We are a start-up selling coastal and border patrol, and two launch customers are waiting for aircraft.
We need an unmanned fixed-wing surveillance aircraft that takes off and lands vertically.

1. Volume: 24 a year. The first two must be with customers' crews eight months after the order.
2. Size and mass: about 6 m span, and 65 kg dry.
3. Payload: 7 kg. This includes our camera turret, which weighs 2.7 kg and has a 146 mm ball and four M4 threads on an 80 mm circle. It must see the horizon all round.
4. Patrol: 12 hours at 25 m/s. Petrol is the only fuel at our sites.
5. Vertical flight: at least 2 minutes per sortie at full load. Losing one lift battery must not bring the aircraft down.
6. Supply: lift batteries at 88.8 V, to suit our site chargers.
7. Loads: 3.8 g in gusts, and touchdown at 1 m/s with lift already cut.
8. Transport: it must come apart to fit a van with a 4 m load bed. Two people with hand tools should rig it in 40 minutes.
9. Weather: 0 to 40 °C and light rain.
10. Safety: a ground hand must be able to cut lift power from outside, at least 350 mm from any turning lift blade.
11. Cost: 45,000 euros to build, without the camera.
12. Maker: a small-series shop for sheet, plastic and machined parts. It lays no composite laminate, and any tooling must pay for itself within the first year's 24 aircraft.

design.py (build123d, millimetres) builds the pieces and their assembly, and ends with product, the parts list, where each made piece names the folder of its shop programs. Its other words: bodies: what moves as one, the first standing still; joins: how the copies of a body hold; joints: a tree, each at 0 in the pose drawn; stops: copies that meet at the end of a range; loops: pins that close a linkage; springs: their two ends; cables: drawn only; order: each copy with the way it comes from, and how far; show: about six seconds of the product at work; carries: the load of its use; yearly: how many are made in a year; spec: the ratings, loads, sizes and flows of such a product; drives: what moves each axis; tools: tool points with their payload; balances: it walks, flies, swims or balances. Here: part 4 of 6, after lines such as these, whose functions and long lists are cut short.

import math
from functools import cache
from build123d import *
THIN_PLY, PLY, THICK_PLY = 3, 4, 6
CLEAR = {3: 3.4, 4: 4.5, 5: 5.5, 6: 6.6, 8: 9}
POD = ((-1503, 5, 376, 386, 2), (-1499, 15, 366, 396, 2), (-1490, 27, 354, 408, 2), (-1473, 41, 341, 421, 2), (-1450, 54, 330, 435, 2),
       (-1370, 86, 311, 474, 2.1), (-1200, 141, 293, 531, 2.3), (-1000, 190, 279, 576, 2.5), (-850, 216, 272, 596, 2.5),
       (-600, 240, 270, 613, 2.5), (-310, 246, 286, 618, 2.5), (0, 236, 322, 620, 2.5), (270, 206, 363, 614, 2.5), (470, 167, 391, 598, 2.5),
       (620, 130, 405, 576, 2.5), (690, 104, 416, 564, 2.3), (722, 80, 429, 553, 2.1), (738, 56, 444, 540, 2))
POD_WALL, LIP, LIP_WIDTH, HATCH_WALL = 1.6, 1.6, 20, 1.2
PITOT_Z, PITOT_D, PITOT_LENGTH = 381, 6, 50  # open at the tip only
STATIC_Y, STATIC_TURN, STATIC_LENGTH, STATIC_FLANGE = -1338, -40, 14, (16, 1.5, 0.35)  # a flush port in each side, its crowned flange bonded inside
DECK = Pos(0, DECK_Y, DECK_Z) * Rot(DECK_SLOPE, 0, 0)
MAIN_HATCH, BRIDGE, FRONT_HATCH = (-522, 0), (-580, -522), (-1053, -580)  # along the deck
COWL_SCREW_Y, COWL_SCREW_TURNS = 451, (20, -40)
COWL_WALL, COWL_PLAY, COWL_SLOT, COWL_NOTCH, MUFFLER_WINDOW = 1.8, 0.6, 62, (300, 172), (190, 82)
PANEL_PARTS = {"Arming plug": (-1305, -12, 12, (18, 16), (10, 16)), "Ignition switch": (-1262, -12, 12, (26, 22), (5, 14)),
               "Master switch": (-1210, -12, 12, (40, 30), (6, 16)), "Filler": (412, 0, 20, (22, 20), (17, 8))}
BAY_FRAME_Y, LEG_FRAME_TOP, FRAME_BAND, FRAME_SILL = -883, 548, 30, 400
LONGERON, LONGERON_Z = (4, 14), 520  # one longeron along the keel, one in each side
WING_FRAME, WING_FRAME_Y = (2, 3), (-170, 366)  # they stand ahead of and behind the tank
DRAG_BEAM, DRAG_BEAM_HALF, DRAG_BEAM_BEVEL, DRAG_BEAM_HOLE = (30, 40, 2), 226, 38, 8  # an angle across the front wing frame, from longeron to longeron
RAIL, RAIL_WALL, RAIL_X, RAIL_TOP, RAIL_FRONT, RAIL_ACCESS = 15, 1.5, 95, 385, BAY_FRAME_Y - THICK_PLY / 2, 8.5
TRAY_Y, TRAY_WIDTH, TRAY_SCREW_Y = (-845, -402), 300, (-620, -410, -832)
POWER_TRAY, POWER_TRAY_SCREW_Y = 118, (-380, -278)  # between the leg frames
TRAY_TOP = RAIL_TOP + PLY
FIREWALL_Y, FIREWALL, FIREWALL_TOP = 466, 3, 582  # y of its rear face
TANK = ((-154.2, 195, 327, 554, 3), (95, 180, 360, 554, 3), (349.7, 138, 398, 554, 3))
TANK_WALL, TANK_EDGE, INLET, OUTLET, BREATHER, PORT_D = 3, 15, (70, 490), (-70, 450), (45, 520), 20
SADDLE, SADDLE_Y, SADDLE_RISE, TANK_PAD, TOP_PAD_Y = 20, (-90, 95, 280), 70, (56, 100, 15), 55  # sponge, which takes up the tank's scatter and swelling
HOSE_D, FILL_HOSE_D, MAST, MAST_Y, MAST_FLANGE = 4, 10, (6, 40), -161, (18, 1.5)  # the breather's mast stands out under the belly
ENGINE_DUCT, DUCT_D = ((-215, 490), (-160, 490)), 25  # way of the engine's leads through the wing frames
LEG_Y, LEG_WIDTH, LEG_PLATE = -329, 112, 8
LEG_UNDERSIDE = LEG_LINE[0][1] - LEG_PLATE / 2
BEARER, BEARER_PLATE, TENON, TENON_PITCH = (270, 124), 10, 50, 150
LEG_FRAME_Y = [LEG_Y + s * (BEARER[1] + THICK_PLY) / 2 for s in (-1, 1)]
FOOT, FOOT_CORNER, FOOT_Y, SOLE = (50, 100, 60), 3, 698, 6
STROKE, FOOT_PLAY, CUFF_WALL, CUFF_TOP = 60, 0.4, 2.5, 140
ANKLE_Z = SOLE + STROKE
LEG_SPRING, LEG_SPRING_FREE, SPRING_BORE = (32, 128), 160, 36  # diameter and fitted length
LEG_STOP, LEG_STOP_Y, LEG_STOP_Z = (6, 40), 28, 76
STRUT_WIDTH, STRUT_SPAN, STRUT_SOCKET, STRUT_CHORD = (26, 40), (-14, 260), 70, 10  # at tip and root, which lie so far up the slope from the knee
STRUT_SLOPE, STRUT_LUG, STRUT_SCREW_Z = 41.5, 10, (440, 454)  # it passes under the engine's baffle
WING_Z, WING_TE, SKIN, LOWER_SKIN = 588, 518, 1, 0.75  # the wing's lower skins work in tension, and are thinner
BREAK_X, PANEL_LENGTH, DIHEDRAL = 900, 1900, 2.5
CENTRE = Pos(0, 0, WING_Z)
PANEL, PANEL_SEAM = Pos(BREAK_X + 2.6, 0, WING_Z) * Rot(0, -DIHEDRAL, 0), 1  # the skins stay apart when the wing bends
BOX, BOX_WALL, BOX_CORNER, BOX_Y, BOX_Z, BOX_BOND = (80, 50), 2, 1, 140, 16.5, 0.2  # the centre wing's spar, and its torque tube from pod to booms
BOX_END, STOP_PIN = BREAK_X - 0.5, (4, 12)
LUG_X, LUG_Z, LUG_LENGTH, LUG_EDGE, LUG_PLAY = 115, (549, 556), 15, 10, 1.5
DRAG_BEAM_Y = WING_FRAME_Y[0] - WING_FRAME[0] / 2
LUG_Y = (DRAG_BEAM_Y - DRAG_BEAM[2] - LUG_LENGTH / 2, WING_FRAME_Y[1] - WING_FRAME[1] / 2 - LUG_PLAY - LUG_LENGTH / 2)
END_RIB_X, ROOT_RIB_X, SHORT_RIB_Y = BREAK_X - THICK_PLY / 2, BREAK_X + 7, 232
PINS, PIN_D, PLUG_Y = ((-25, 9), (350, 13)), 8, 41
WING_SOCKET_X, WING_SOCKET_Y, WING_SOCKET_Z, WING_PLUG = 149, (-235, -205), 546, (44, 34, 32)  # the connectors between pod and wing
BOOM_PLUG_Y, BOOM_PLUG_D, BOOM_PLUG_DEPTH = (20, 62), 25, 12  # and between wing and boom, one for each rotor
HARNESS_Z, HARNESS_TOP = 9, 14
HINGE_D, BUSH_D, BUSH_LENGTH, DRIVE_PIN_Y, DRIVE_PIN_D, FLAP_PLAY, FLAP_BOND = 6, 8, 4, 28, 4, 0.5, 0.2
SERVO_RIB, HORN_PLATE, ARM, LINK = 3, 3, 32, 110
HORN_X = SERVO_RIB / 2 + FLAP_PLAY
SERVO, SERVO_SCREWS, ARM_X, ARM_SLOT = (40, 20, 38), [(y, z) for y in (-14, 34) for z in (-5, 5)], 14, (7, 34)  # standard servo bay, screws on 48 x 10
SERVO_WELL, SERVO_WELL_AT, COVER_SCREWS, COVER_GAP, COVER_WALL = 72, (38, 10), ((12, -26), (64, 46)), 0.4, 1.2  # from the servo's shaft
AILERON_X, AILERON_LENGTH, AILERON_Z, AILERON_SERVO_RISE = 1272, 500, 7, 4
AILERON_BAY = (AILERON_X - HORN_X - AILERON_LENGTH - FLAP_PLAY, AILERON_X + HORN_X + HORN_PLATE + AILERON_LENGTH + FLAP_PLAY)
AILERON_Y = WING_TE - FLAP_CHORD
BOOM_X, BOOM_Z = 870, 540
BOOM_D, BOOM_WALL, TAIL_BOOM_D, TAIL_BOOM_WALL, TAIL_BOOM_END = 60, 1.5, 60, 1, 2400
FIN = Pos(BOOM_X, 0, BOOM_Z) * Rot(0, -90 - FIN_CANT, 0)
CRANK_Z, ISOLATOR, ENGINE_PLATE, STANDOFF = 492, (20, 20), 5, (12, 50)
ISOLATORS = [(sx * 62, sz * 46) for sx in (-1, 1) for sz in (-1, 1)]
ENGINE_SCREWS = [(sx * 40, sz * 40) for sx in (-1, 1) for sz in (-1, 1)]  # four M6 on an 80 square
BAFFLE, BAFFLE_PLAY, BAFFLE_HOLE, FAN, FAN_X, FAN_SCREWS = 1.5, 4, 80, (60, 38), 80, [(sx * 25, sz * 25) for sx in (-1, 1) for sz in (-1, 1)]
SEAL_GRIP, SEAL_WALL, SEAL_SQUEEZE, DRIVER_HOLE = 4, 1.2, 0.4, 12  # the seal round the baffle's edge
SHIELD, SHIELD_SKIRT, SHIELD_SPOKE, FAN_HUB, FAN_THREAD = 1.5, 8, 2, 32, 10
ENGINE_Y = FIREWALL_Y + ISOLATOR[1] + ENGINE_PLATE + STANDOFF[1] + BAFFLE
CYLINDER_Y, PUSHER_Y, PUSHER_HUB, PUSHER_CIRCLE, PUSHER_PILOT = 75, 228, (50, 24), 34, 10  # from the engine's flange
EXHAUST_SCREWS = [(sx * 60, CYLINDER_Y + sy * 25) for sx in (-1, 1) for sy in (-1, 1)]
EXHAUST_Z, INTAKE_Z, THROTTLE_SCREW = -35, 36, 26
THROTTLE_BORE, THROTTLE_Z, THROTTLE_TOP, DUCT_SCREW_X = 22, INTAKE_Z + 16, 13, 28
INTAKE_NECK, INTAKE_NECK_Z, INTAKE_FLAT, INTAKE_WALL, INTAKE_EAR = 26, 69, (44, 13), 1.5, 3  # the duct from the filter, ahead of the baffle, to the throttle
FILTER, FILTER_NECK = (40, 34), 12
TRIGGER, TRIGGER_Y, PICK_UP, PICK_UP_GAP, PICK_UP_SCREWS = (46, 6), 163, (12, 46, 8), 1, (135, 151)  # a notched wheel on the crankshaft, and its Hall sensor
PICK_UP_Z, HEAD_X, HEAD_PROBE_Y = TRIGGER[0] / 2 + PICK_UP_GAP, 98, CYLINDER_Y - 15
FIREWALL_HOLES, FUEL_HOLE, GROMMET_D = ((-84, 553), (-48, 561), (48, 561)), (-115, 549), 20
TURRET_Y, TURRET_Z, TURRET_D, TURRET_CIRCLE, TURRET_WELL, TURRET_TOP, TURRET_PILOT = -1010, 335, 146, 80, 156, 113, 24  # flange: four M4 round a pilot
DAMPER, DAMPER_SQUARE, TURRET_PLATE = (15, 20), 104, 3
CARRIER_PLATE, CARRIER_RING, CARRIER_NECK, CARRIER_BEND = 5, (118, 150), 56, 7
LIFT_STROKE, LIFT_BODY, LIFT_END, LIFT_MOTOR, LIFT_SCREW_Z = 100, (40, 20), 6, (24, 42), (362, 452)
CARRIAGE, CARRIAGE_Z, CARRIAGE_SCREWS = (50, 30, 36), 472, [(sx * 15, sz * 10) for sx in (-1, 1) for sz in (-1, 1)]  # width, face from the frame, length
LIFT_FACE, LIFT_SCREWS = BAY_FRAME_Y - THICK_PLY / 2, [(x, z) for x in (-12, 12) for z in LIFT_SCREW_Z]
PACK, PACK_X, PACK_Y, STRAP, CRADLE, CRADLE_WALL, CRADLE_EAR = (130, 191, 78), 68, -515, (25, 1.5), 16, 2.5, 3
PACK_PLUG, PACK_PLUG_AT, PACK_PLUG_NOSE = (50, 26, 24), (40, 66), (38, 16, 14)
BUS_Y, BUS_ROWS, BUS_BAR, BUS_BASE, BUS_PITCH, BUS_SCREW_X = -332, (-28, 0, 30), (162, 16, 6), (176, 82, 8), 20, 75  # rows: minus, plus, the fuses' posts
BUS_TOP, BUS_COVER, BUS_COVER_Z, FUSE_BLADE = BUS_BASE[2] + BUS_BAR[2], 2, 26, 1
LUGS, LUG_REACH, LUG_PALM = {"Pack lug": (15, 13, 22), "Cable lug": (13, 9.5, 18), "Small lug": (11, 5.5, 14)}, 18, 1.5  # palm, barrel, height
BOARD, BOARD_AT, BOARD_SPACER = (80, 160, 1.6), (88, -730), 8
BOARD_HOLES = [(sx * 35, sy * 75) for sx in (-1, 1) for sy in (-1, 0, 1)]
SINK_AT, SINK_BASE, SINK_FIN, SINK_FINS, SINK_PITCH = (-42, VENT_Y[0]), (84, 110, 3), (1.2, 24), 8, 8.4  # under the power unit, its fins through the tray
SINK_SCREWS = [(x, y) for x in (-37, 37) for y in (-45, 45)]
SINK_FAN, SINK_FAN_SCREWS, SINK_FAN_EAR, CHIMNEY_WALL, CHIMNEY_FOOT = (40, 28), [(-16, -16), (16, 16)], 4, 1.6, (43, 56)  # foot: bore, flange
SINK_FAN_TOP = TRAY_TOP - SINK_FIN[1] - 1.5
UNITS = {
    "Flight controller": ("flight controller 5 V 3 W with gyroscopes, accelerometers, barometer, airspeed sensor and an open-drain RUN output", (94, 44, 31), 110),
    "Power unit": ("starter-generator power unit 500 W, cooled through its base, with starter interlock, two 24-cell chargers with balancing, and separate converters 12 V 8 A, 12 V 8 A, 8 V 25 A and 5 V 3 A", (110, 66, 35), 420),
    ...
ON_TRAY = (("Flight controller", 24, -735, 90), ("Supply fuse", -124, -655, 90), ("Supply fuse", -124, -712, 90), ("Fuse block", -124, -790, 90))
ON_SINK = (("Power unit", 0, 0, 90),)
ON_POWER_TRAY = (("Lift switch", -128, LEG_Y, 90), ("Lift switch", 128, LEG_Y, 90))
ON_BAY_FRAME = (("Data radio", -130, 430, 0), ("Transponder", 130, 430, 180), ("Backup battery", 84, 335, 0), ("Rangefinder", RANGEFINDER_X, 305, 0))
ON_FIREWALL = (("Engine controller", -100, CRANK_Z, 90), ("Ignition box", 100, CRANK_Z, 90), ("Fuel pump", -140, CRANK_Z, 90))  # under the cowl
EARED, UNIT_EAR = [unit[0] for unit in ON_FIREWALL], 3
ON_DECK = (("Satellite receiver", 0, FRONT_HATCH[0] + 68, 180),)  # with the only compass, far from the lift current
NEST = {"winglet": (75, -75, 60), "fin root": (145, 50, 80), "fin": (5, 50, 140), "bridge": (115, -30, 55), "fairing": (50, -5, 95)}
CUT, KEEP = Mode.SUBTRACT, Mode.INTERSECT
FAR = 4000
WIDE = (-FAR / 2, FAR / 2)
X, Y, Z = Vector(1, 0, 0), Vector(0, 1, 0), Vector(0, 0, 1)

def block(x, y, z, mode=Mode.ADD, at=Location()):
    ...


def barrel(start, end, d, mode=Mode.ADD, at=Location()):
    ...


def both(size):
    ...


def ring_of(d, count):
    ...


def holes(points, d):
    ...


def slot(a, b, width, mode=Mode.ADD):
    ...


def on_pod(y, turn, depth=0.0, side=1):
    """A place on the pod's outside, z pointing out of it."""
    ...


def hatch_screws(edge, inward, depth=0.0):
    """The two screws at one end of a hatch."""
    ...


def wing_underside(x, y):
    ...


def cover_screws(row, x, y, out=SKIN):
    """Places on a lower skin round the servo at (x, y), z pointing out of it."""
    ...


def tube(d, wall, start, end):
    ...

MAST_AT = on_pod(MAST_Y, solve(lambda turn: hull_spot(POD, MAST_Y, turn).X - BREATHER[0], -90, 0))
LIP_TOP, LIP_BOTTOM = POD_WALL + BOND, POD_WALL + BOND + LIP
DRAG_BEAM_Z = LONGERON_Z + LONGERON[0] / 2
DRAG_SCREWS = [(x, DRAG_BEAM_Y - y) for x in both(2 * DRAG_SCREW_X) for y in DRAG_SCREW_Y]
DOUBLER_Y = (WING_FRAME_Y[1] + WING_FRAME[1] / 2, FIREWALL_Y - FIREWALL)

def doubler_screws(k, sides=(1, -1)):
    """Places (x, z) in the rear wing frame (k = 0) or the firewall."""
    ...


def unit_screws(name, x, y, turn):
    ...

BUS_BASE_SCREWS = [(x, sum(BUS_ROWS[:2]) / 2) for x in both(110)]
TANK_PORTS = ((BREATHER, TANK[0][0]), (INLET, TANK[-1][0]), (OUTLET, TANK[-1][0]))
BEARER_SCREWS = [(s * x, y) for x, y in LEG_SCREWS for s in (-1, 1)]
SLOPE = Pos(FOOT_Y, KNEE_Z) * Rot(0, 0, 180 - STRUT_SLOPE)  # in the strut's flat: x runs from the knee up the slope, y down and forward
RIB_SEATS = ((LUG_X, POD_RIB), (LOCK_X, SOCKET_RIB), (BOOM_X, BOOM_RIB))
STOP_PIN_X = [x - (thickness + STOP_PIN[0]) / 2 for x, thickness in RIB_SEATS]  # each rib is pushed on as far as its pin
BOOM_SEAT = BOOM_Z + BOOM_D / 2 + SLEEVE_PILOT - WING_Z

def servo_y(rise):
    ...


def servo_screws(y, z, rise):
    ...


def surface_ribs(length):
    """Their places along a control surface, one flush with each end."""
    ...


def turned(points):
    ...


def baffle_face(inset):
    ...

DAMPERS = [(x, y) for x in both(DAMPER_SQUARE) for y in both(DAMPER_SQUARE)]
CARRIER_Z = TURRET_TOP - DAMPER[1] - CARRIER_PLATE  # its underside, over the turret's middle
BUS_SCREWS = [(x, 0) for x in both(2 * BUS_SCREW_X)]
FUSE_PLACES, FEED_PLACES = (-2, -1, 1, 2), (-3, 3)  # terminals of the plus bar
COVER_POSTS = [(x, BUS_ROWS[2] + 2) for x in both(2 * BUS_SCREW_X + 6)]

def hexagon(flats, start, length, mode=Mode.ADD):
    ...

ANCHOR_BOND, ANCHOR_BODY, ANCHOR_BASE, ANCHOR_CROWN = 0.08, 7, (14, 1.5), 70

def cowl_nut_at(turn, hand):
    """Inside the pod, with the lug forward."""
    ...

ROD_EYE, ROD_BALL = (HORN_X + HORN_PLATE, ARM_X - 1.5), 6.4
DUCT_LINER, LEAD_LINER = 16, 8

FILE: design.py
@cache
def make_engine_case():
    with BuildPart() as case:
        with BuildSketch(Plane.XZ):
            RectangleRounded(96, 96, 8)
            holes(ENGINE_SCREWS, CLEAR[6])
        extrude(amount=-6)
        for start, end, d in ((-30, 0, 60), (6, 115, 70), (115, 160, 44)):  # generator, crankcase, nose
            barrel((0, start, 0), (0, end, 0), d)
        barrel((-HEAD_X, CYLINDER_Y, 0), (HEAD_X, CYLINDER_Y, 0), 44)
        block(both(PICK_UP[0]), (PICK_UP_SCREWS[0] - 6, PICK_UP_SCREWS[1] + 6), (12, PICK_UP_Z))
        barrel((-116, CYLINDER_Y, 0), (116, CYLINDER_Y, 0), 16)  # caps on the M10 spark plugs
        for side in (-1, 1):
            for x in range(44, 97, 6):
                barrel((side * (x - 1), CYLINDER_Y, 0), (side * (x + 1), CYLINDER_Y, 0), 64)
            block((side * 60 - 10, side * 60 + 10), (CYLINDER_Y - 31, CYLINDER_Y + 31), (EXHAUST_Z, -15))
        block(both(30), (CYLINDER_Y - 32, CYLINDER_Y + 32), (20, INTAKE_Z))
        barrel((0, -30, 0), (0, 160, 0), 20.06, CUT)
        barrel((-HEAD_X, HEAD_PROBE_Y, 0), (8 - HEAD_X, HEAD_PROBE_Y, 0), 4, CUT)
        for x, y in EXHAUST_SCREWS:
            barrel((x, y, EXHAUST_Z), (x, y, EXHAUST_Z + 10), 4, CUT)
        for y in both(2 * THROTTLE_SCREW):
            barrel((0, CYLINDER_Y + y, INTAKE_Z - 10), (0, CYLINDER_Y + y, INTAKE_Z), 4, CUT)
        for y in PICK_UP_SCREWS:
            barrel((0, y, PICK_UP_Z - 8), (0, y, PICK_UP_Z), 3, CUT)
    return case.part


@cache
def make_crankshaft():  # with the generator's bell
    pilot = PUSHER_PILOT / 2 - 0.05
    with BuildPart() as crank:
        turned([(0, -36), (38, -36), (38, -4), (31, -4), (31, -30.1), (10, -30.1), (10, 160.1), (15, 160.1), (15, PUSHER_Y - 16), (25, PUSHER_Y - 16), (25, PUSHER_Y), (pilot, PUSHER_Y), (pilot, PUSHER_Y + 26), (0, PUSHER_Y + 26)])
        barrel((0, 0, TRIGGER_Y), (0, 0, TRIGGER_Y + TRIGGER[1]), TRIGGER[0])
        block(both(6), (TRIGGER[0] / 2 - 5, FAR), (TRIGGER_Y, TRIGGER_Y + TRIGGER[1]), CUT)
        for x, y in ring_of(PUSHER_CIRCLE, 6):
            barrel((x, y, PUSHER_Y - 15), (x, y, PUSHER_Y), 5, CUT)
    return crank.part


PICK_UP_Y = (TRIGGER_Y + TRIGGER[1] - PICK_UP[1], TRIGGER_Y + TRIGGER[1])


@cache
def make_crank_sensor():
    with BuildPart() as sensor:
        block(both(PICK_UP[0]), PICK_UP_Y, (0, PICK_UP[2]))
        for y in PICK_UP_SCREWS:
            barrel((0, y, 0), (0, y, PICK_UP[2]), CLEAR[3], CUT)
            barrel((0, y, PICK_UP[2] / 2), (0, y, PICK_UP[2]), 6.5, CUT)
    return sensor.part


@cache
def make_head_sensor():
    with BuildPart() as sensor:
        hexagon(7, 0, 6)
        barrel((0, 0, -6), (0, 0, 0), 4)
    return sensor.part


@cache
def make_air_filter():  # pushed on the duct's neck until it seals on the baffle
    with BuildPart() as element:
        barrel((0, 0, 0), (0, 0, FILTER[1]), FILTER[0])
        fillet(element.faces().sort_by(Axis.Z)[-1].edges(), 5)
        barrel((0, 0, 0), (0, 0, FILTER[1] - 7), INTAKE_NECK, CUT)
    return element.part


@cache
def make_baffle_seal():
    with BuildPart() as seal:
        extrude(baffle_face(BAFFLE_PLAY - SEAL_WALL), amount=BAFFLE / 2 + SEAL_WALL, both=True, dir=Z)
        extrude(baffle_face(-COWL_PLAY - SEAL_SQUEEZE), amount=SEAL_WALL / 2, both=True, dir=Z)
        extrude(baffle_face(BAFFLE_PLAY), amount=BAFFLE / 2, both=True, dir=Z, mode=CUT)
        extrude(baffle_face(BAFFLE_PLAY + SEAL_GRIP), amount=2 * BAFFLE, both=True, dir=Z, mode=CUT)
    return seal.part


@cache
def make_blanking_plug():
    r = DRIVER_HOLE / 2
    with BuildPart() as plug:
        turned([(0, -BAFFLE - 2), (r - 0.5, -BAFFLE - 2), (r + 0.5, -BAFFLE - 0.5), (r + 0.5, -BAFFLE), (r, -BAFFLE), (r, 0), (r + 1.5, 0), (r + 1.5, 1.5), (0, 1.5)])
    return plug.part


@cache
def make_leg_spring():
    return tube(LEG_SPRING[0], 0, 0, LEG_SPRING[1])


@cache
def make_muffler():
    with BuildPart() as muffler:
        barrel((-72, CYLINDER_Y, -56), (72, CYLINDER_Y, -56), 32)
        for x in (-60, 60):
            block((x - 10, x + 10), (CYLINDER_Y - 31, CYLINDER_Y + 31), (EXHAUST_Z - 3, EXHAUST_Z))
            barrel((x, CYLINDER_Y, -56), (x, CYLINDER_Y, EXHAUST_Z), 18)
        outlet = Pos(38, CYLINDER_Y, -56) * Rot(0, -20, 0)  # blows outboard, past the rear leg
        barrel((0, 0, 0), (0, 0, -25), 16, at=outlet)
        barrel((0, 0, -4), (0, 0, -25), 14, CUT, outlet)
        for x, y in EXHAUST_SCREWS:
            barrel((x, y, EXHAUST_Z - 3), (x, y, EXHAUST_Z), CLEAR[4], CUT)
    return muffler.part


@cache
def make_fan():  # it blows toward +z
    with BuildPart() as fan:
        with BuildSketch():
            RectangleRounded(FAN[0], FAN[0], 4)
            Circle(FAN[0] / 2 - 1.5, mode=CUT)
            Circle(FAN_HUB / 2)
        extrude(amount=FAN[1])
        with BuildSketch(Plane.XY.offset(FAN[1] - 8)):  # guide vanes
            with PolarLocations(22, 7):
                Rectangle(15, 1.5)
        extrude(amount=8)
        for x, y in FAN_SCREWS:
            for z in (0, FAN[1] - FAN_THREAD):
                barrel((x, y, z), (x, y, z + FAN_THREAD), 4, CUT)
    return fan.part


@cache
def make_sink_fan():  # it blows toward +z
    size, height = SINK_FAN
    with BuildPart() as fan:
        with BuildSketch():
            RectangleRounded(size, size, 3)
            Circle(size / 2 - 1.5, mode=CUT)
            Circle(9)
        extrude(amount=height)
        with BuildSketch(Plane.XY.offset(height - 6)):  # guide vanes
            with PolarLocations(14, 7):
                Rectangle(11, 1)
        extrude(amount=6)
        for x, y in SINK_FAN_SCREWS:
            barrel((x, y, 0), (x, y, height), CLEAR[3], CUT)
            barrel((x, y, SINK_FAN_EAR), (x, y, height), 6.4, CUT)
    return fan.part


@cache
def make_throttle_body():  # origin on the butterfly's shaft
    with BuildPart() as body:
        block(both(30), both(64), (-16, -13))
        block((-18, 50), both(34), (-13, THROTTLE_TOP))
        block((-DUCT_SCREW_X - 6, 0), both(12), (THROTTLE_TOP - 9, THROTTLE_TOP))
        barrel((0, 0, -16), (0, 0, THROTTLE_TOP), THROTTLE_BORE, CUT)
        for x in both(2 * DUCT_SCREW_X):
            barrel((x, 0, THROTTLE_TOP - 9), (x, 0, THROTTLE_TOP), 4, CUT)
        barrel((-16, 0, 0), (30, 0, 0), 5.06, CUT)
        for y in both(2 * THROTTLE_SCREW):
            barrel((0, y, -16), (0, y, -13), CLEAR[4], CUT)
    return body.part


@cache
def make_throttle_valve():
    with BuildPart() as valve:
        barrel((-15.9, 0, 0), (29.9, 0, 0), 5)
        barrel((0, 0, -0.5), (0, 0, 0.5), 21.7)
    return valve.part


LIFT_TRACK = (CARRIAGE_Z - LIFT_STROKE - CARRIAGE[2] / 2, CARRIAGE_Z + CARRIAGE[2] / 2)
LIFT_GROOVE = (10, 15)


@cache
def make_lift_actuator():  # z runs from its back to its front, y along its track
    (width, deep), top = LIFT_BODY, LIFT_TRACK[1] + LIFT_END
    with BuildPart() as actuator:
        block(both(width), LIFT_TRACK, (0, deep))
        for side in (1, -1):
            block(sorted((side * (width / 2 - 3), side * width)), LIFT_TRACK, LIFT_GROOVE, CUT)
        for ends in ((LIFT_TRACK[0] - LIFT_END, LIFT_TRACK[0]), (LIFT_TRACK[1], top)):
            block(both(width), ends, (0, LIFT_MOTOR[0] + 2))
        barrel((0, top, LIFT_MOTOR[0] / 2 + 1), (0, top + LIFT_MOTOR[1], LIFT_MOTOR[0] / 2 + 1), LIFT_MOTOR[0])
        for x, y in LIFT_SCREWS:
            barrel((x, y, 0), (x, y, 8), 4, CUT)
    return actuator.part


@cache
def make_lift_carriage():
    (width, face, length), play = CARRIAGE, 0.05
    with BuildPart() as carriage:
        block(both(width), both(length), (LIFT_GROOVE[0] + play, face))
        block(both(LIFT_BODY[0] + 2 * play), WIDE, (LIFT_GROOVE[1] - play, LIFT_BODY[1] + play), CUT)
        block(both(LIFT_BODY[0] - 6 + 2 * play), WIDE, (0, LIFT_BODY[1]), CUT)
        for x, y in CARRIAGE_SCREWS:
            barrel((x, y, face - 8.5), (x, y, face), 4, CUT)
    return carriage.part


@cache
def make_turret_base():  # the turret's origin is where its axes cross
    with BuildPart() as base:
        turned([(20.05, 83), (55, 83), (55, TURRET_TOP), (TURRET_PILOT / 2, TURRET_TOP), (TURRET_PILOT / 2, TURRET_TOP + 10), (0, TURRET_TOP + 10), (0, 98.1), (25, 98.1), (25, 92.9), (20.05, 92.9)])
        for x, y in ring_of(TURRET_CIRCLE, 4):
            barrel((x, y, TURRET_TOP - 10), (x, y, TURRET_TOP), 4, CUT)
    return base.part


@cache
def make_turret_yoke():
    r = TURRET_D / 2
    with BuildPart() as yoke:
        with BuildSketch(Plane.XZ):
            with BuildLine():
                Polyline((r, 0), (r, 75), (r - 7, 82.5), (20, 82.5), (20, 93), (24.8, 93), (24.8, 98), (0, 98), (0, -r))
                RadiusArc((0, -r), (r, 0), -r)
            make_face()
        revolve(axis=Axis.Z)
        block(both(91), WIDE, (-FAR, 62), CUT)  # open as high as the lenses look
        barrel((-45.5, 0, 0), (45.5, 0, 0), TURRET_D - 6, CUT)
        barrel((-56, 0, 0), (56, 0, 0), 30.06, CUT)
    return yoke.part


@cache
def make_turret_ball():
    with BuildPart() as ball:
        Sphere(TURRET_D / 2 - 4, rotation=(0, 90, 0))
        block(both(90), (-60, FAR), WIDE, KEEP)
        barrel((-55.9, 0, 0), (55.9, 0, 0), 30)
        for x, z, d in ((-12, 0, 34), (18, 8, 18), (17, -12, 10)):  # day camera, thermal camera, rangefinder
            barrel((x, -61, z), (x, -57, z), d, CUT)
    return ball.part


def unit_sockets(name):
    length, _, height = UNITS[name][1]
    return [(x * (length / 2 - 9), 0, height + 4) for x in ((-1, -0.33, 0.33, 1) if length > 90 else (-1, 1))]


@cache
def make_unit(name):
    length, width, height = UNITS[name][1]
    with BuildPart() as unit:
        with BuildSketch():
            RectangleRounded(length, width, 3)
        extrude(amount=height)
        for x, y, z in unit_sockets(name):
            block((x - 4, x + 4), both(min(width - 8, 34)), (height, z))
        if name in EARED:
            with BuildSketch():
                slot(*unit_screws(name, 0, 0, 0), 9)
            extrude(amount=UNIT_EAR)
        for x, y in unit_screws(name, 0, 0, 0):
            barrel((x, y, 0), (x, y, 8), CLEAR[3] if name in EARED else 3, CUT)
    return unit.part


@cache
def make_battery():
    with BuildPart() as pack:
        Box(*PACK, align=(Align.CENTER, Align.CENTER, Align.MIN))
        fillet(pack.edges().filter_by(Axis.Y), 6)
        with BuildSketch(Plane.XY.offset(PACK[2])):
            with Locations(PACK_PLUG_AT):
                Trapezoid(*PACK_PLUG_NOSE[:2], 75)
        extrude(amount=-PACK_PLUG_NOSE[2] - 1, mode=CUT)
    return pack.part


@cache
def make_pack_plug():
    with BuildPart() as plug:
        with BuildSketch():
            RectangleRounded(*PACK_PLUG[:2], 3)
        extrude(amount=PACK_PLUG[2])
        with BuildSketch():
            Trapezoid(*PACK_PLUG_NOSE[:2], 75)
        extrude(amount=-PACK_PLUG_NOSE[2])
    return plug.part


@cache
def make_strap():
    with BuildPart() as strap:
        with BuildSketch(Plane.YZ):
            with Locations((0, (PACK[2] - PLY) / 2)):
                RectangleRounded(PACK[1] + 2 * STRAP[1], PACK[2] + PLY + 2 * STRAP[1], 2)
                Rectangle(PACK[1], PACK[2] + PLY, mode=CUT)
        extrude(amount=STRAP[0] / 2, both=True)
    return strap.part


@cache
def make_cable_lug(name):
    palm, d, height = LUGS[name]
    with BuildPart() as lug:
        with BuildSketch():
            slot((0, 0), (0, LUG_REACH), palm)
            holes([(0, 0)], 6.4)
        extrude(amount=LUG_PALM)
        barrel((0, LUG_REACH, 0), (0, LUG_REACH, height), d)
    return lug.part


@cache
def make_rotor_fuse():  # MIDI: holes 30 apart
    pitch = BUS_ROWS[2] - BUS_ROWS[1]
    with BuildPart() as fuse:
        with BuildSketch():
            slot((0, 0), (0, pitch), 12)
            holes([(0, 0), (0, pitch)], 6.3)
        extrude(amount=FUSE_BLADE)
        block(both(12), (8, pitch - 8), (0, 8))
    return fuse.part


GASKET, PANEL_NUT, PANEL_FLANGE, PANEL_BUSH, PANEL_NECK = 1.6, 3, 3, 7, 4
CROWN, SQUEEZE = dict(zip(PANEL_PARTS, (0.45, 0.4, 0.37, 0.35))), 0.4  # of the pod's curve under each shoulder, and of the sealing washers
PANEL_THREADS = sorted({row[2] for row in PANEL_PARTS.values()})


def panel_back(name):
    return -POD_WALL - CROWN[name] - PANEL_NECK - PANEL_PARTS[name][3][1]


@cache
def make_panel_part(name):  # goes in from inside the pod
    _, _, d, (body, length), head = PANEL_PARTS[name]
    back, seat, r = panel_back(name), -POD_WALL - CROWN[name], d / 2 + PANEL_FLANGE
    with BuildPart() as part:
        barrel((0, 0, back), (0, 0, back + length), body)
        barrel((0, 0, back + length), (0, 0, seat), 2 * r)
        barrel((0, 0, seat), (0, 0, PANEL_BUSH), d)
        barrel((0, 0, PANEL_BUSH), (0, 0, PANEL_BUSH + head[1]), head[0])
    return part.part


@cache
def make_panel_gasket(d):
    return tube(d + 2 * PANEL_FLANGE, PANEL_FLANGE - 0.1, -SQUEEZE, GASKET)


@cache
def make_panel_nut(d):
    with BuildPart() as nut:
        hexagon(d + 3, 0, PANEL_NUT)
        barrel((0, 0, 0), (0, 0, PANEL_NUT), d, CUT)
    return nut.part


@cache
def make_pitot():
    return tube(PITOT_D, 2, -PITOT_LENGTH, 5)


@cache
def make_static_port():
    (d, thickness, crown), seat, r = STATIC_FLANGE, POD_WALL + ANCHOR_BOND, PITOT_D / 2
    with BuildPart() as port:
        turned([(0.75, 0), (r, 0), (r, seat), (d / 2, seat + crown), (d / 2, seat + thickness), (r, seat + thickness), (r, STATIC_LENGTH), (0.75, STATIC_LENGTH)])
    return port.part


@cache
def make_vent_mast():
    (d, length), (flange, thick), bore, seat = MAST, MAST_FLANGE, MAST[0] / 2 - 1.5, 0.05
    with BuildPart() as mast:
        turned([(bore, -d), (d / 2, -d), (d / 2, seat), (flange / 2, seat), (flange / 2, thick), (d / 2, thick), (d / 2, length - d), (bore, length - d)])
    return mast.part


@cache
def make_tank_fitting(bore):
    with BuildPart() as fitting:
        turned([(bore / 2, -TANK_WALL), (PORT_D / 2, -TANK_WALL), (PORT_D / 2, 0), (17, 0), (17, 3), (11, 3), (11, 10), (bore / 2, 10)])
    return fitting.part


# ---- Where the copies stand, how they are joined, and the order of assembly

AT, STANDARD, BODIES, JOINS, JOINTS, LOOPS, DRIVES = {}, {}, {"frame": []}, [], [], [], []
HANDS = {1: "Port", -1: "Starboard"}
RIB = Plane.YZ.location


def put(name, *places):
    AT.setdefault(name, []).extend(places)
    return [f"{name}-{len(AT[name]) - len(places) + k + 1}" for k in range(len(places))]


def standard(name, bought, places):
    STANDARD[name] = {"bought": bought}
    return put(name, *places)


def screws(d, length, places, button=False):
    """Those without a lock nut are ordered with a nylon locking patch."""
    return standard(f"{'Button screw' if button else 'Screw'} M{d}x{length}", f"{'ISO7380' if button else 'ISO4762'} M{d}x{length}", places)


def lock_nuts(d, places):
    return standard(f"Lock nut M{d}", f"ISO10511 M{d}", places)


def inserts(host, places):
    names = standard("Insert M4", "INSERT M4x6", places)
    join("press", host, names)  # knurled, and melted in with a hot tip
    return axial(names)


def clinch_nuts(host, places):
    names = standard("Clinch nut M4", "CLINCH M4", places)
    join("press", host, names)
    return axial(names)


def dowels(size, places):
    return standard("Dowel {}x{}".format(*size), "ISO2338 {}x{}".format(*size), places)


def facing(point, way):
    return Location(Plane(point, z_dir=way))


def across(y):
    return Pos(0, y, 0) * Rot(90, 0, 0)


def sided(place, hand, symmetric="x"):
    """The port place, or its mirror image for a piece that is symmetric across the axis named."""
    if hand > 0:
        return place
    plane, flip = Plane(place), lambda v, sign=1: Vector(-v.X, v.Y, v.Z) * sign
    return Location(Plane(flip(plane.origin), flip(plane.x_dir, -1 if symmetric == "x" else 1), flip(plane.z_dir, -1 if symmetric == "z" else 1)))


def spot(place, point, hand=1):
    p = (place * Pos(*point)).position
    return Vector(hand * p.X, p.Y, p.Z)


def aim(place, way, hand=1):
    return spot(place, way, hand) - spot(place, (0, 0, 0), hand)


def listed(v):
    return [round(c, 5) for c in v]


def join(kind, first, *others):
    JOINS.extend([a, b, kind] for a in first for group in others for b in group)


def step(names, way=None, travel=0):
    return [{"put": names, **({"from": listed(way), "travel": travel} if way is not None else {})}]


def axial(names, travel=30):
    """Screws, nuts and inserts go in along their own axes."""
    ways = {}
    for name in names:
        piece, _, k = name.rpartition("-")
        ways.setdefault(tuple(round(c, 4) + 0.0 for c in aim(AT[piece][int(k) - 1], Z)), []).append(name)
    return [s for way, group in ways.items() for s in step(group, way, travel)]


def group(name, steps, way=None, travel=0):
    return [{"group": name, "steps": steps}] + step(["@" + name], way, travel)


def hinge(name, on, at, axis, limits=None):
    JOINTS.append({"name": name, "type": "hinge", "on": on, "moves": name, "at": listed(at), "axis": listed(axis), **({"range": limits} if limits else {})})


def drive(name, fixed, moving, rated, peak, speed):
    DRIVES.append({"joint": name, "by": fixed + moving, "rated": rated, "peak": peak, "speed": speed, "brake": False})


def units_on(face, units, thickness):
    """Boxed units on a plate's face, each on two screws from behind."""
    steps = []
    for name, x, y, turn in units:
        steps += axial(put(name, face * Pos(x, y, 0) * Rot(0, 0, turn)), 60)
        steps += axial(screws(3, thickness + 6 + thickness % 2, [face * facing((*p, -thickness), -Z) for p in unit_screws(name, x, y, turn)]))
    return steps


def either(*names):
    return [f"{side} {name}" for name in names for side in HANDS.values()]


def liner(host, name, place, travel):
    names = put(name, place)
    join("glue", host, names)
    return axial(names, travel)


def hatch_inserts(host, edge, inward):
    return inserts(host, hatch_screws(edge, inward, LIP_TOP + 0.2))


def lower_skin(name, lower, at, hand, servo, down):
    """A lower skin with its anchor nuts, and the cover over its servo."""
    places = lambda out: [sided(at * place, hand) for place in cover_screws(*servo, out)]
    anchors = put("Flat anchor nut", *[place * Rot(180, 0, 0) for place in places(-ANCHOR_BOND)])
    join("glue", lower, anchors)
    steps = group(f"{name} underside", step(lower) + axial(anchors), down, 80)
    return steps + step(put(f"{name} cover", sided(at, hand)), down, 30) + axial(screws(4, 8, places(SKIN + COVER_GAP + COVER_WALL), True))

def linkage(name, hinge_at, hand, piece, length, starts, rod, limit, rise=0, droop=0, tapping=False):
    """One control surface with its horn, servo and pushrod."""
    at = lambda place, symmetric="x": sided(hinge_at * place, hand, symmetric)
    turn, servo = Rot(-droop, 0, 0), Pos(0, servo_y(rise), rise)
    tips = [spot(place * turn, (0, 0, -ARM)) for place in (servo, Location())]
    ears = [at(facing((SERVO_RIB / 2 + 2.5, y, z), X)) for y, z in servo_screws(0, 0, rise)]
    parts = {
        "surfaces": put(piece, *[at(turn * Pos(x, 0, 0), "z") for x in starts]),
        "rod": put(rod, at(RIB)),
        "horn": put("Horn", at(turn * Pos(HORN_X + HORN_PLATE / 2, 0, 0) * RIB, "z")),
        "pin": standard("Drive pin", "ISO2338 4x40", [at(turn * facing((-20 if len(starts) > 1 else HORN_X + HORN_PLATE - 40, DRIVE_PIN_Y, 0), X))]),
        "case": put("Servo case", at(servo, "z")),
        "arm": put("Servo arm", at(servo * turn, "y")),
        "screws": standard("Tapping screw", "TAPPING 2.9x9.5", ears) if tapping else screws(3, 6, ears),
        "pushrod": put("Pushrod", at(Pos(tips[0] + X * (sum(ROD_EYE) / 2)) * Rot(-math.degrees(math.asin(rise / LINK)), 0, 0))),
        "balls": put("Rod end ball", *[at(facing(tip + X * (sum(ROD_EYE) / 2), X)) for tip in tips]),
        "pivots": screws(3, 16, [at(facing(tips[0] + X * ROD_EYE[0], -X)), at(facing(tips[1] + X * ROD_EYE[1], X))]),
        "nuts": lock_nuts(3, [at(facing(tips[0] + X * (ARM_X + 1.5), X)), at(facing(tips[1] + X * HORN_X, -X))]),
        "bush": put("Hinge bush", at(RIB)),
    }
    along, down = aim(hinge_at, X, hand), aim(hinge_at, -Z, hand)
    ribs = [put("Surface rib", *[at(turn * Pos(start + x, 0, 0) * RIB, "z") for x in surface_ribs(length)]) for start in starts]
    BODIES[name] = parts["surfaces"] + sum(ribs, []) + parts["rod"] + parts["horn"] + parts["pin"] + parts["balls"][1:] + parts["pivots"][1:] + parts["nuts"][1:]
    BODIES[name + " servo"], BODIES[name + " pushrod"] = parts["arm"] + parts["balls"][:1] + parts["pivots"][:1] + parts["nuts"][:1], parts["pushrod"]
    join("glue", parts["rod"], *ribs, parts["horn"])
    join("glue", parts["pin"], ribs[0][-1:], *[others[:1] for others in ribs[1:]], parts["horn"])
    parts["groups"] = []
    for cover, inside in zip(parts["surfaces"], ribs):
        join("glue", [cover], inside)
        parts["groups"].append({"group": cover.lower(), "steps": step([cover]) + [s for rib in inside for s in step([rib], along, length)]})
    parts["fit surface"] = lambda k, way, travel: [parts["groups"][k]] + step(["@" + parts["groups"][k]["group"]], way, travel)
    hinge(name, "frame", spot(hinge_at, (0, 0, 0), hand), along * hand, [-limit, limit])
    hinge(name + " servo", "frame", spot(hinge_at * servo, (ARM_X - 4, 0, 0), hand), along * hand)
    hinge(name + " pushrod", name + " servo", spot(hinge_at, tips[0] + X * (sum(ROD_EYE) / 2), hand), along * hand)
    LOOPS.append({"between": [name + " pushrod", name], "at": listed(spot(hinge_at, tips[1] + X * (sum(ROD_EYE) / 2), hand)), "axis": listed(along * hand)})
    drive(name, parts["case"], parts["arm"], 1.6, 4, 300)
    parts["fit servo"] = step(parts["case"] + parts["arm"], along, 45) + axial(parts["screws"])
    parts["fit pushrod"] = step(parts["pushrod"] + parts["balls"], down, 30) + axial(parts["pivots"], 18) + axial(parts["nuts"], 8)
    return parts


TURRET = Pos(0, TURRET_Y, TURRET_Z)
TURRET_SEAT = TURRET * Pos(0, 0, TURRET_TOP + TURRET_PLATE)


def turret_lift():
    """The actuator on the bay frame, and the damped plate that its carriage bears."""
    face, ring = across(LIFT_FACE), TURRET * Pos(0, 0, CARRIER_Z)
    slider = face * Pos(0, CARRIAGE_Z, 0)
    actuator, carriage, carrier = put("Lift actuator", face), put("Lift carriage", slider), put("Turret carrier", ring)
    dampers, deck = put("Turret damper", *[ring * Pos(*p, CARRIER_PLATE) for p in DAMPERS]), put("Turret plate", TURRET_SEAT * Pos(0, 0, -TURRET_PLATE / 2))
    below, above = screws(4, 12, [ring * facing((*p, 0), -Z) for p in DAMPERS]), screws(4, 10, [TURRET_SEAT * Pos(*p) for p in DAMPERS])
    bolts = screws(4, 12, [slider * Pos(*p, CARRIAGE[1] + CARRIER_PLATE) for p in CARRIAGE_SCREWS])
    BODIES["turret lift"] = carriage + carrier + dampers + deck + below + above + bolts
    JOINTS.append({"name": "turret lift", "type": "slide", "on": "frame", "moves": "turret lift", "at": listed(spot(slider, (0, 0, LIFT_BODY[1]))), "axis": listed(-Z), "range": [0, LIFT_STROKE]})
    drive("turret lift", actuator, carriage, 150, 300, 20)
    steps = step(actuator + carriage, -Y, 40) + axial(screws(4, 12, [face * facing((*p, -THICK_PLY), -Z) for p in LIFT_SCREWS]))
    return steps + step(carrier, -Y, 40) + axial(bolts) + axial(dampers) + axial(below) + axial(deck) + axial(above)


def pod_inside():
    frames = put("Bay frame", across(BAY_FRAME_Y)) + put("Front leg frame", across(LEG_FRAME_Y[0])) + put("Rear leg frame", across(LEG_FRAME_Y[1]))
    rails = put("Payload rail", *[Pos(x, 0, RAIL_TOP - RAIL / 2) for x in both(2 * RAIL_X)])
    bearer = put("Leg bearer", Pos(0, LEG_Y, LEG_UNDERSIDE - BEARER_PLATE / 2))
    deck = put("Deck frame", DECK * Pos(0, 0, -PLY / 2))
    join("glue", frames, rails)
    join("glue", frames[1:], bearer)
    join("glue", frames[:2], deck)
    steps = step(frames[:1]) + units_on(across(LIFT_FACE), ON_BAY_FRAME, THICK_PLY) + turret_lift()
    for rail, x in zip(rails, both(2 * RAIL_X)):
        steps += group(rail.lower(), step([rail]) + clinch_nuts([rail], [facing((x, y, RAIL_TOP - RAIL_WALL), -Z) for y in TRAY_SCREW_Y + POWER_TRAY_SCREW_Y]), Y, 300)
    steps += step(frames[1:2], Y, 160) + step(bearer, Y, 160) + step(frames[2:], Y, 30)

    top, board = Pos(0, 0, TRAY_TOP), Pos(*BOARD_AT, TRAY_TOP)
    tray = step(put("Equipment tray", top * Pos(0, 0, -PLY / 2)))
    sink = Pos(*SINK_AT, TRAY_TOP + SINK_BASE[2])  # the power unit lies on it in thermal paste
    tray += group("cooler", step(put("Heat sink", Pos(*SINK_AT, TRAY_TOP) * Rot(0, 0, 90))) + units_on(sink, ON_SINK, SINK_BASE[2]), Z, 60)
    tray += axial(screws(3, 12, [sink * Pos(*p) for p in SINK_SCREWS]), 50) + axial(lock_nuts(3, [sink * facing((*p, -SINK_BASE[2] - PLY), -Z) for p in SINK_SCREWS]))
    tray += units_on(top, ON_TRAY, PLY) + axial(put("Board spacer", *[board * Pos(*p) for p in BOARD_HOLES])) + axial(screws(3, 8, [board * facing((*p, -PLY), -Z) for p in BOARD_HOLES]))
    tray += axial(put("Servo board", board * Pos(0, 0, BOARD_SPACER))) + axial(screws(3, 5, [board * Pos(*p, BOARD_SPACER + BOARD[2]) for p in BOARD_HOLES]))
    steps += group("tray", tray, Z, 200) + axial(screws(4, 10, on_rails(TRAY_SCREW_Y[2:])))
    steps += axial(put("Battery cradle", Pos(0, PACK_Y, TRAY_TOP)), 200) + axial(screws(4, 12, on_rails(TRAY_SCREW_Y[:2], CRADLE_EAR)))
    steps += group("deck", step(deck) + units_on(DECK, ON_DECK, PLY), Z, 150)

    keel, rings = put("Keel longeron", RIB), put("Front wing frame", across(WING_FRAME_Y[0])) + put("Rear wing frame", across(WING_FRAME_Y[1]))
    (front, wall_back), (rear, _) = ([y + s for s in both(thickness)] for y, thickness in zip(WING_FRAME_Y, WING_FRAME))
    pads = [put("Tank pad", Pos(0, 0, sum(row[2:4]) / 2) * across(y + way * TANK_PAD[2] / 2)) for row, y, way in ((TANK[0], wall_back, 1), (TANK[-1], rear, -1))]
    nuts = put("Wing nut", *[facing((x, wall_back, LUG_Z[0]), Y) for x in both(2 * LUG_X)])
    saddles = [put(f"{name} tank saddle", across(y))[0] for name, y in zip(("Front", "Middle", "Rear"), SADDLE_Y)]
    (ax, az), (bx, bz) = ENGINE_DUCT
    join("press", rings[:1], nuts)
    for ring, pad in zip(rings, pads):
        join("glue", [ring], pad)
    bulkhead = step(rings[:1]) + axial(nuts) + axial(put("Bulkhead grommet", facing((ax, wall_back, az), -Y))) + step(pads[0], Y, 30)
    back = step(rings[1:]) + liner(rings[1:], "Duct liner", facing((bx, WING_FRAME_Y[1] - DUCT_LINER / 2, bz), Y), 30) + step(pads[1], -Y, 30)
    steps += step(keel, -Z, 40) + group("bulkhead", bulkhead, Z, 300) + group("tank back", back, Z, 300)

    doublers = [put(f"{side} tail doubler", Location())[0] for side in HANDS.values()]
    on_doubler = lambda k, out, hands=(1, -1): [facing((x, DOUBLER_Y[k] + (2 * k - 1) * out, z), Y * (2 * k - 1)) for x, z in doubler_screws(k, hands)]
    for doubler, hand in zip(doublers, HANDS):
        steps += group(doubler.lower(), step([doubler]) + inserts([doubler], on_doubler(0, 0, (hand,)) + on_doubler(1, 0, (hand,))), X * hand, 200)
    steps += axial(screws(4, 8, on_doubler(0, WING_FRAME[1]))) + step(saddles, Z, 300)

    sides = put("Side longeron", *[sided(Plane((0, 0, LONGERON_Z), Y, -Z).location, hand, "z") for hand in HANDS])
    wall = put("Firewall", across(FIREWALL_Y - FIREWALL / 2))
    join("glue", keel, frames, rings)
    join("glue", sides, frames[1:], rings, wall)
    firewall = step(wall) + clinch_nuts(wall, [facing((0, FIREWALL_Y - FIREWALL, z), -Y) for z in STRUT_SCREW_Z]) + axial(put("Grommet", *[facing((x, FIREWALL_Y, z), -Y) for x, z in (*FIREWALL_HOLES, FUEL_HOLE)]))
    firewall += axial(put("Engine isolator", *on_engine(ISOLATORS, FIREWALL_Y))) + axial(screws(6, 10, on_engine(ISOLATORS, FIREWALL_Y - FIREWALL, -Y)))
    steps += group("firewall", firewall, Y, 40) + axial(screws(4, 8, on_doubler(1, FIREWALL))) + step(sides[:1], X, 60) + step(sides[1:], -X, 60)

    beam = Pos(0, DRAG_BEAM_Y, DRAG_BEAM_Z) * Rot(0, 0, 180)
    join("glue", angle := put("Drag beam", beam), rings[:1], sides)
    join("glue", doublers, rings[1:], wall, keel)
    join("glue", keel, wall)
    for doubler, beside in zip(doublers, sides):
        join("glue", [doubler], [beside])
    steps += step(angle, Z, 80) + axial(screws(4, 12, [beam * Pos(*p, DRAG_BEAM[2]) for p in DRAG_SCREWS]), 50) + axial(lock_nuts(4, [beam * facing((*p, -LONGERON[0]), -Z) for p in DRAG_SCREWS]), 8)
    return steps, frames + rings + deck + wall + keel + saddles, list(zip(sides, doublers))


def on_rails(rows, rise=0):
    return [Pos(x, y, TRAY_TOP + rise) for x in both(2 * RAIL_X) for y in rows]


LUG_AT = {}  # by row and terminal


def power_tray():
    """The lift switches, and the bus with a fuse for each rotor."""
    top, bus = Pos(0, 0, TRAY_TOP), Pos(0, BUS_Y, TRAY_TOP)
    base, rows = put("Bus base", bus), [bus * Pos(0, y, BUS_TOP) for y in BUS_ROWS]
    terminal = lambda row, k, rise=0: rows[row] * Pos(k * BUS_PITCH, 0, rise)
    fixings, corners = [row * Pos(x, 0, 0) for row in rows[:2] for x, _ in BUS_SCREWS], [bus * Pos(*p, BUS_COVER_Z) for p in COVER_POSTS]
    posts = standard("Insert M6", "INSERT M6x10", [terminal(2, k) for k in FUSE_PLACES])
    join("press", base, posts)
    steps = step(base) + axial(posts) + inserts(base, [place * Pos(0, 0, -BUS_BAR[2]) for place in fixings] + corners + [bus * facing((*p, 0), -Z) for p in BUS_BASE_SCREWS])
    steps += step(put("Bus bar", *[row * Pos(0, 0, -BUS_BAR[2] / 2) for row in rows[:2]]), Z, 30) + axial(screws(4, 12, fixings))
    fuses = [terminal(1, k) for k in FUSE_PLACES]
    LUG_AT.update({(0, k): (("Small lug", "Pack lug", "Cable lug", "Cable lug")[abs(k)], terminal(0, k) * Rot(0, 0, 180)) for k in range(-3, 4)})
    LUG_AT.update({(1, k): ("Pack lug", terminal(1, k)) for k in FEED_PLACES})
    LUG_AT.update({(2, k): ("Cable lug", terminal(2, k, FUSE_BLADE)) for k in FUSE_PLACES})
    steps += axial(put("Rotor fuse", *fuses)) + axial([put(*lug)[0] for lug in LUG_AT.values()])
    steps += axial(screws(6, 10, [place * Pos(0, 0, FUSE_BLADE) for place in fuses] + [place * Pos(0, 0, LUG_PALM) for _, place in LUG_AT.values()]))
    steps += axial(put("Bus cover", bus), 40) + axial(screws(4, 8, [place * Pos(0, 0, BUS_COVER) for place in corners]))
    tray = step(put("Power tray", top * Pos(0, 0, -PLY / 2))) + group("bus", steps, Z, 40) + axial(screws(4, 10, [bus * facing((*p, -PLY), -Z) for p in BUS_BASE_SCREWS]))
    return group("power tray", tray + units_on(top, ON_POWER_TRAY, PLY), Z, 260) + axial(screws(4, 10, on_rails(POWER_TRAY_SCREW_Y)))


def fuel_tank():
    tank = put("Fuel tank", Location())
    fittings = [put(name, facing((x, y, z), Y * math.copysign(1, y)))[0] for name, ((x, z), y) in zip(("Tank breather", "Tank inlet", "Tank outlet"), TANK_PORTS)]
    join("weld", tank, fittings)
    join("rests", tank, [f"{name} tank saddle-1" for name in ("Front", "Middle", "Rear")])
    return group("tank", step(tank) + axial(fittings), Z, 320)


def on_engine(points, y, way=Y):
    return [facing((x, y, CRANK_Z + z), way) for x, z in points]


REAR_LEG = Pos(0, FOOT_Y, 0)
SPRING_ENDS = [listed(spot(REAR_LEG, (0, 0, SOLE + z))) for z in (0, LEG_SPRING[1])]


def rear_leg():
    strut, fin = put("Rear leg strut", RIB), put("Rear leg fin", Location())
    spring, foot = put("Leg spring", REAR_LEG * Pos(0, 0, SOLE)), put("Rear foot", REAR_LEG)
    pins = standard("Leg stop pin", "ISO2338 {}x{}".format(*LEG_STOP), [REAR_LEG * facing((-LEG_STOP[1] / 2, y, LEG_STOP_Z), X) for y in both(2 * LEG_STOP_Y)])
    join("glue", strut, fin)
    join("press", foot, pins)
    BODIES["rear leg"] = foot + pins
    JOINTS.append({"name": "rear leg", "type": "slide", "on": "frame", "moves": "rear leg", "at": listed(spot(REAR_LEG, (0, 0, (ANKLE_Z + CUFF_TOP) / 2))), "axis": listed(Z), "range": [0, STROKE]})
    leg = step(strut) + step(fin, aim(RIB * SLOPE, -X), STRUT_SPAN[1] + 30) + step(spring, -Z, 80) + step(foot, -Z, CUFF_TOP) + axial(pins, 50)
    return group("rear leg", leg, Y, 260) + axial(screws(4, 16, [facing((0, FIREWALL_Y + STRUT_LUG, z), Y) for z in STRUT_SCREW_Z]))


ENGINE = Pos(0, ENGINE_Y, CRANK_Z)
CRANK, THROTTLE = ENGINE * Rot(-90, 0, 0), ENGINE * Pos(0, CYLINDER_Y, THROTTLE_Z)


def power_plant():
    case, crank, body, valve = put("Engine case", ENGINE), put("Crankshaft", CRANK), put("Throttle body", THROTTLE), put("Throttle valve", THROTTLE)
    plate_y = FIREWALL_Y + ISOLATOR[1]
    engine = step(put("Engine plate", Pos(0, 0, CRANK_Z) * across(plate_y + ENGINE_PLATE / 2))) + axial(put("Engine standoff", *on_engine(ENGINE_SCREWS, plate_y + ENGINE_PLATE)))
    engine += axial(screws(6, 16, on_engine(ENGINE_SCREWS, plate_y, -Y)))
    fans = [ENGINE * Pos(x, 0, 0) * Rot(-90, 0, 0) for x in both(2 * FAN_X)]
    sheet, seal = (put(name, ENGINE * across(-BAFFLE / 2)) for name in ("Baffle", "Baffle seal"))
    join("clamp", sheet, seal)
    baffle = step(sheet) + [{"put": seal, "in_place": "opened"}] + axial(put("Baffle grommet", *[facing((x, ENGINE_Y, z), -Y) for x, z in FIREWALL_HOLES]))
    baffle += axial(put("Cooling fan", *fans), 50) + axial(screws(4, 10, [fan * facing((*p, -BAFFLE), -Z) for fan in fans for p in FAN_SCREWS]))
    baffle += axial(put("Fan shield", *[fan * Pos(0, 0, FAN[1] + SHIELD / 2) for fan in fans])) + axial(screws(4, 8, [fan * Pos(*p, FAN[1] + SHIELD) for fan in fans for p in FAN_SCREWS[::3]], True))
    engine += group("baffle", baffle, Y, 30) + step(case + crank, Y, 90) + axial(screws(6, 16, on_engine(ENGINE_SCREWS, ENGINE_Y + 6)), 17)
    engine += step(body + valve, Z, 40) + axial(screws(4, 10, [THROTTLE * Pos(0, y, -13) for y in both(2 * THROTTLE_SCREW)]))
    duct, element = put("Intake duct", ENGINE), put("Air filter", ENGINE * facing((0, -BAFFLE, INTAKE_NECK_Z), -Y))
    join("clamp", duct, element)
    engine += [{"put": duct, "path": [[0, FILTER_NECK + 4, 0], [0, 0, 60]]}] + axial(screws(4, 10, [THROTTLE * Pos(x, 0, THROTTLE_TOP + INTAKE_EAR) for x in both(2 * DUCT_SCREW_X)]))
    engine += [{"put": element, "path": [[0, -FILTER_NECK - 1, 0], [0, 0, 60]]}]
    engine += axial(put("Crank sensor", ENGINE * Pos(0, 0, PICK_UP_Z))) + axial(screws(3, 10, [ENGINE * Pos(0, y, PICK_UP_Z + PICK_UP[2] / 2) for y in PICK_UP_SCREWS]))
    engine += axial(put("Head sensor", ENGINE * facing((-HEAD_X, HEAD_PROBE_Y, 0), -X)))
    BODIES["pusher"], BODIES["throttle"] = crank[:], valve
    hinge("pusher", "frame", spot(ENGINE, (0, CYLINDER_Y, 0)), -Y)
    hinge("throttle", "frame", THROTTLE.position, X, [0, 80])
    drive("pusher", case, crank, 6, 7.5, 45000)
    drive("throttle", body, valve, 0.25, 0.5, 400)
    steps = []
    for name, x, z, turn in ON_FIREWALL:
        place = across(FIREWALL_Y) * Pos(x, z, 0) * Rot(0, 0, turn) * Rot(180, 0, 0)
        steps += axial(put(name, place), 300) + axial(screws(3, 6, [place * Pos(*p, UNIT_EAR) for p in unit_screws(name, 0, 0, 0)]))
    steps += group("engine", engine, Y, 300) + axial(screws(6, 12, on_engine(ISOLATORS, plate_y + ENGINE_PLATE))) + axial(put("Blanking plug", *on_engine(ISOLATORS, ENGINE_Y)))
    return steps + step(put("Muffler", ENGINE), -Z, 40) + axial(screws(4, 10, [ENGINE * facing((*p, EXHAUST_Z - 3), -Z) for p in EXHAUST_SCREWS]))


def pod():
    halves, shells = {hand: put(f"{HANDS[hand]} pod half", Location()) for hand in HANDS}, {}
    for hand, half in halves.items():
        anchors = put("Anchor nut", *[cowl_nut_at(turn, hand) for turn in COWL_SCREW_TURNS])
        join("glue", half, anchors)
        shells[hand] = step(half) + axial(anchors, 300) + liner(half, "Static port", on_pod(STATIC_Y, STATIC_TURN, 0, hand) * Rot(180, 0, 0), 30)
    chimney, fan = put("Fan chimney", Location()), Pos(*SINK_AT, SINK_FAN_TOP - SINK_FAN[1])
    join("glue", halves[-1], chimney)
    blower = step(chimney) + axial(put("Sink fan", fan), 40) + axial(standard("Tapping screw", "TAPPING 2.9x9.5", [fan * Pos(*p, SINK_FAN_EAR) for p in SINK_FAN_SCREWS]), 40)
    shells[-1] += group("chimney", blower, X, 120)
    shells[1] += liner(halves[1], "Vent mast", MAST_AT, 30)
    for name, (y, turn, d, *_) in PANEL_PARTS.items():
        place = on_pod(y, turn)
        shells[1] += step(put(name, place), aim(place, -Z), 300) + axial(put(f"Panel gasket {d}", place)) + axial(put(f"Panel nut {d}", place * Pos(0, 0, GASKET)))
    inside, frames, linings = pod_inside()
    cap, pitot, bridge = put("Nose cap", Location()), put("Pitot tube", facing((0, POD[0][0], PITOT_Z), -Y)), put("Hatch bridge", Rot(*NEST["bridge"]).inverse())
    for half, beside in zip(halves.values(), linings):
        join("glue", half, frames, beside, cap, bridge)
    join("glue", halves[1], halves[-1])
    join("glue", cap, pitot)
    legs = put("Front leg", *[Pos(0, LEG_Y, 0) * Rot(0, 0, turn) for turn in (0, 180)])
    inside += group("bridge", step(bridge) + hatch_inserts(bridge, BRIDGE[0], -1) + hatch_inserts(bridge, BRIDGE[1], 1), aim(DECK, Z), 150)
    steps = group("starboard shell", shells[-1]) + group("pod inside", inside, X, 520)
    steps += group("nose", step(cap) + axial(pitot, 60) + hatch_inserts(cap, FRONT_HATCH[0], 1), X, 400) + group("port shell", shells[1], X, 300)
    steps += step(legs[:1], X, 260) + step(legs[1:], -X, 260) + axial(screws(6, 16, [Pos(x, LEG_Y + y, LEG_UNDERSIDE + LEG_PLATE) for x, y in BEARER_SCREWS]))
    return steps + rear_leg() + power_tray() + fuel_tank()


WING_CONNECTOR, TAIL_CONNECTOR = CENTRE * Pos(BREAK_X, PLUG_Y, HARNESS_Z), FIN * Pos(0, TAIL_BOOM_END, 0) * Rot(0, 0, 90)


def wing_socket_at(hand):
    return Pos(hand * WING_SOCKET_X, WING_SOCKET_Y[0], WING_SOCKET_Z)


def boom_plug_at(hand, front):
    return Pos(hand * BOOM_X, BOOM_PLUG_Y[not front], WING_Z + BOOM_SEAT)


def pin_bushes(hand, x, way):
    return put("Pin bush", *[sided(CENTRE * facing((x, y, z), way), hand) for y, z in PINS])


def centre_wing():
    box = put("Box spar", CENTRE * Pos(0, BOX_Y, BOX_Z))
    upper, lower = put("Centre upper skin", CENTRE), put("Centre lower skin", CENTRE)
    cores = [[copy for name in either(f"centre {level} core") for copy in put(name, CENTRE)] for level in ("upper", "lower")]
    pair = lambda name, x: put(name, *[CENTRE * Pos(hand * x, 0, 0) * RIB for hand in HANDS])
    thread = lambda names, travel: step(names[:1], X, travel) + step(names[1:], -X, travel)
    steps, ribs = step(box), []
    for name, (x, _), stop in zip(("Pod rib", "Socket rib", "Boom rib"), RIB_SEATS, STOP_PIN_X):
        pins = dowels(STOP_PIN, [CENTRE * facing((s, BOX_Y - (BOX[0] - STOP_PIN[1]) / 2, BOX_Z), -Y) for s in both(2 * stop)])
        ribs.append(pair(name, x))
        join("press", box, pins)
        steps += axial(pins) + thread(ribs[-1], BREAK_X + 20 - x)
    ends, pins = pair("End rib", END_RIB_X), []
    join("glue", sum(ribs, ends), box, upper, lower)
    steps += thread(ends, 30)
    for hand, pod_rib, boom_rib, end in zip(HANDS, ribs[0], ribs[2], ends):
        field, root = put("Field socket", sided(WING_CONNECTOR, hand, "y")), put("Wing socket", wing_socket_at(hand))
        booms, pin = put("Boom socket", boom_plug_at(hand, True), boom_plug_at(hand, False)), put("Wing pin", facing((hand * LUG_X, LUG_Y[1] + LUG_LENGTH / 2, LUG_Z[1]), Y))
        bushes = pin_bushes(hand, BREAK_X, X)
        join("glue", [end], field, bushes)
        join("glue", [boom_rib], booms)
        join("glue", [pod_rib], root, pin)
        steps += step(field, X * hand, 30) + axial(bushes) + step(booms + root, -Z, 90)
        pins += pin
    fairing, pad = put("Root fairing", Rot(*NEST["fairing"]).inverse()), put("Tank pad", Pos(0, TOP_PAD_Y, wing_underside(0, TOP_PAD_Y) - TANK_PAD[2] / 2) * Rot(0, 0, 90))
    for halves, cover in zip(cores, (upper, lower)):
        join("glue", halves, cover, box)
    for top, bottom in zip(*cores):
        join("glue", [top], [bottom])
    join("glue", upper, lower, fairing)
    join("glue", lower, pad)
    steps += [s for halves, way in zip(cores[::-1], (-Z, Z)) for half in halves for s in step([half], way, 100)]
    steps += step(lower, -Z, 100) + step(upper, Z, 100) + axial(pins) + step(pad, -Z, 60)
    return steps + group("fairing", step(fairing) + hatch_inserts(fairing, 0, -1), -Y, 160)


AILERON = PANEL * Pos(AILERON_X, AILERON_Y, AILERON_Z)
AILERON_ROD = tuple(x - AILERON_X + s for x, s in zip(AILERON_BAY, both(2 * PLY)))
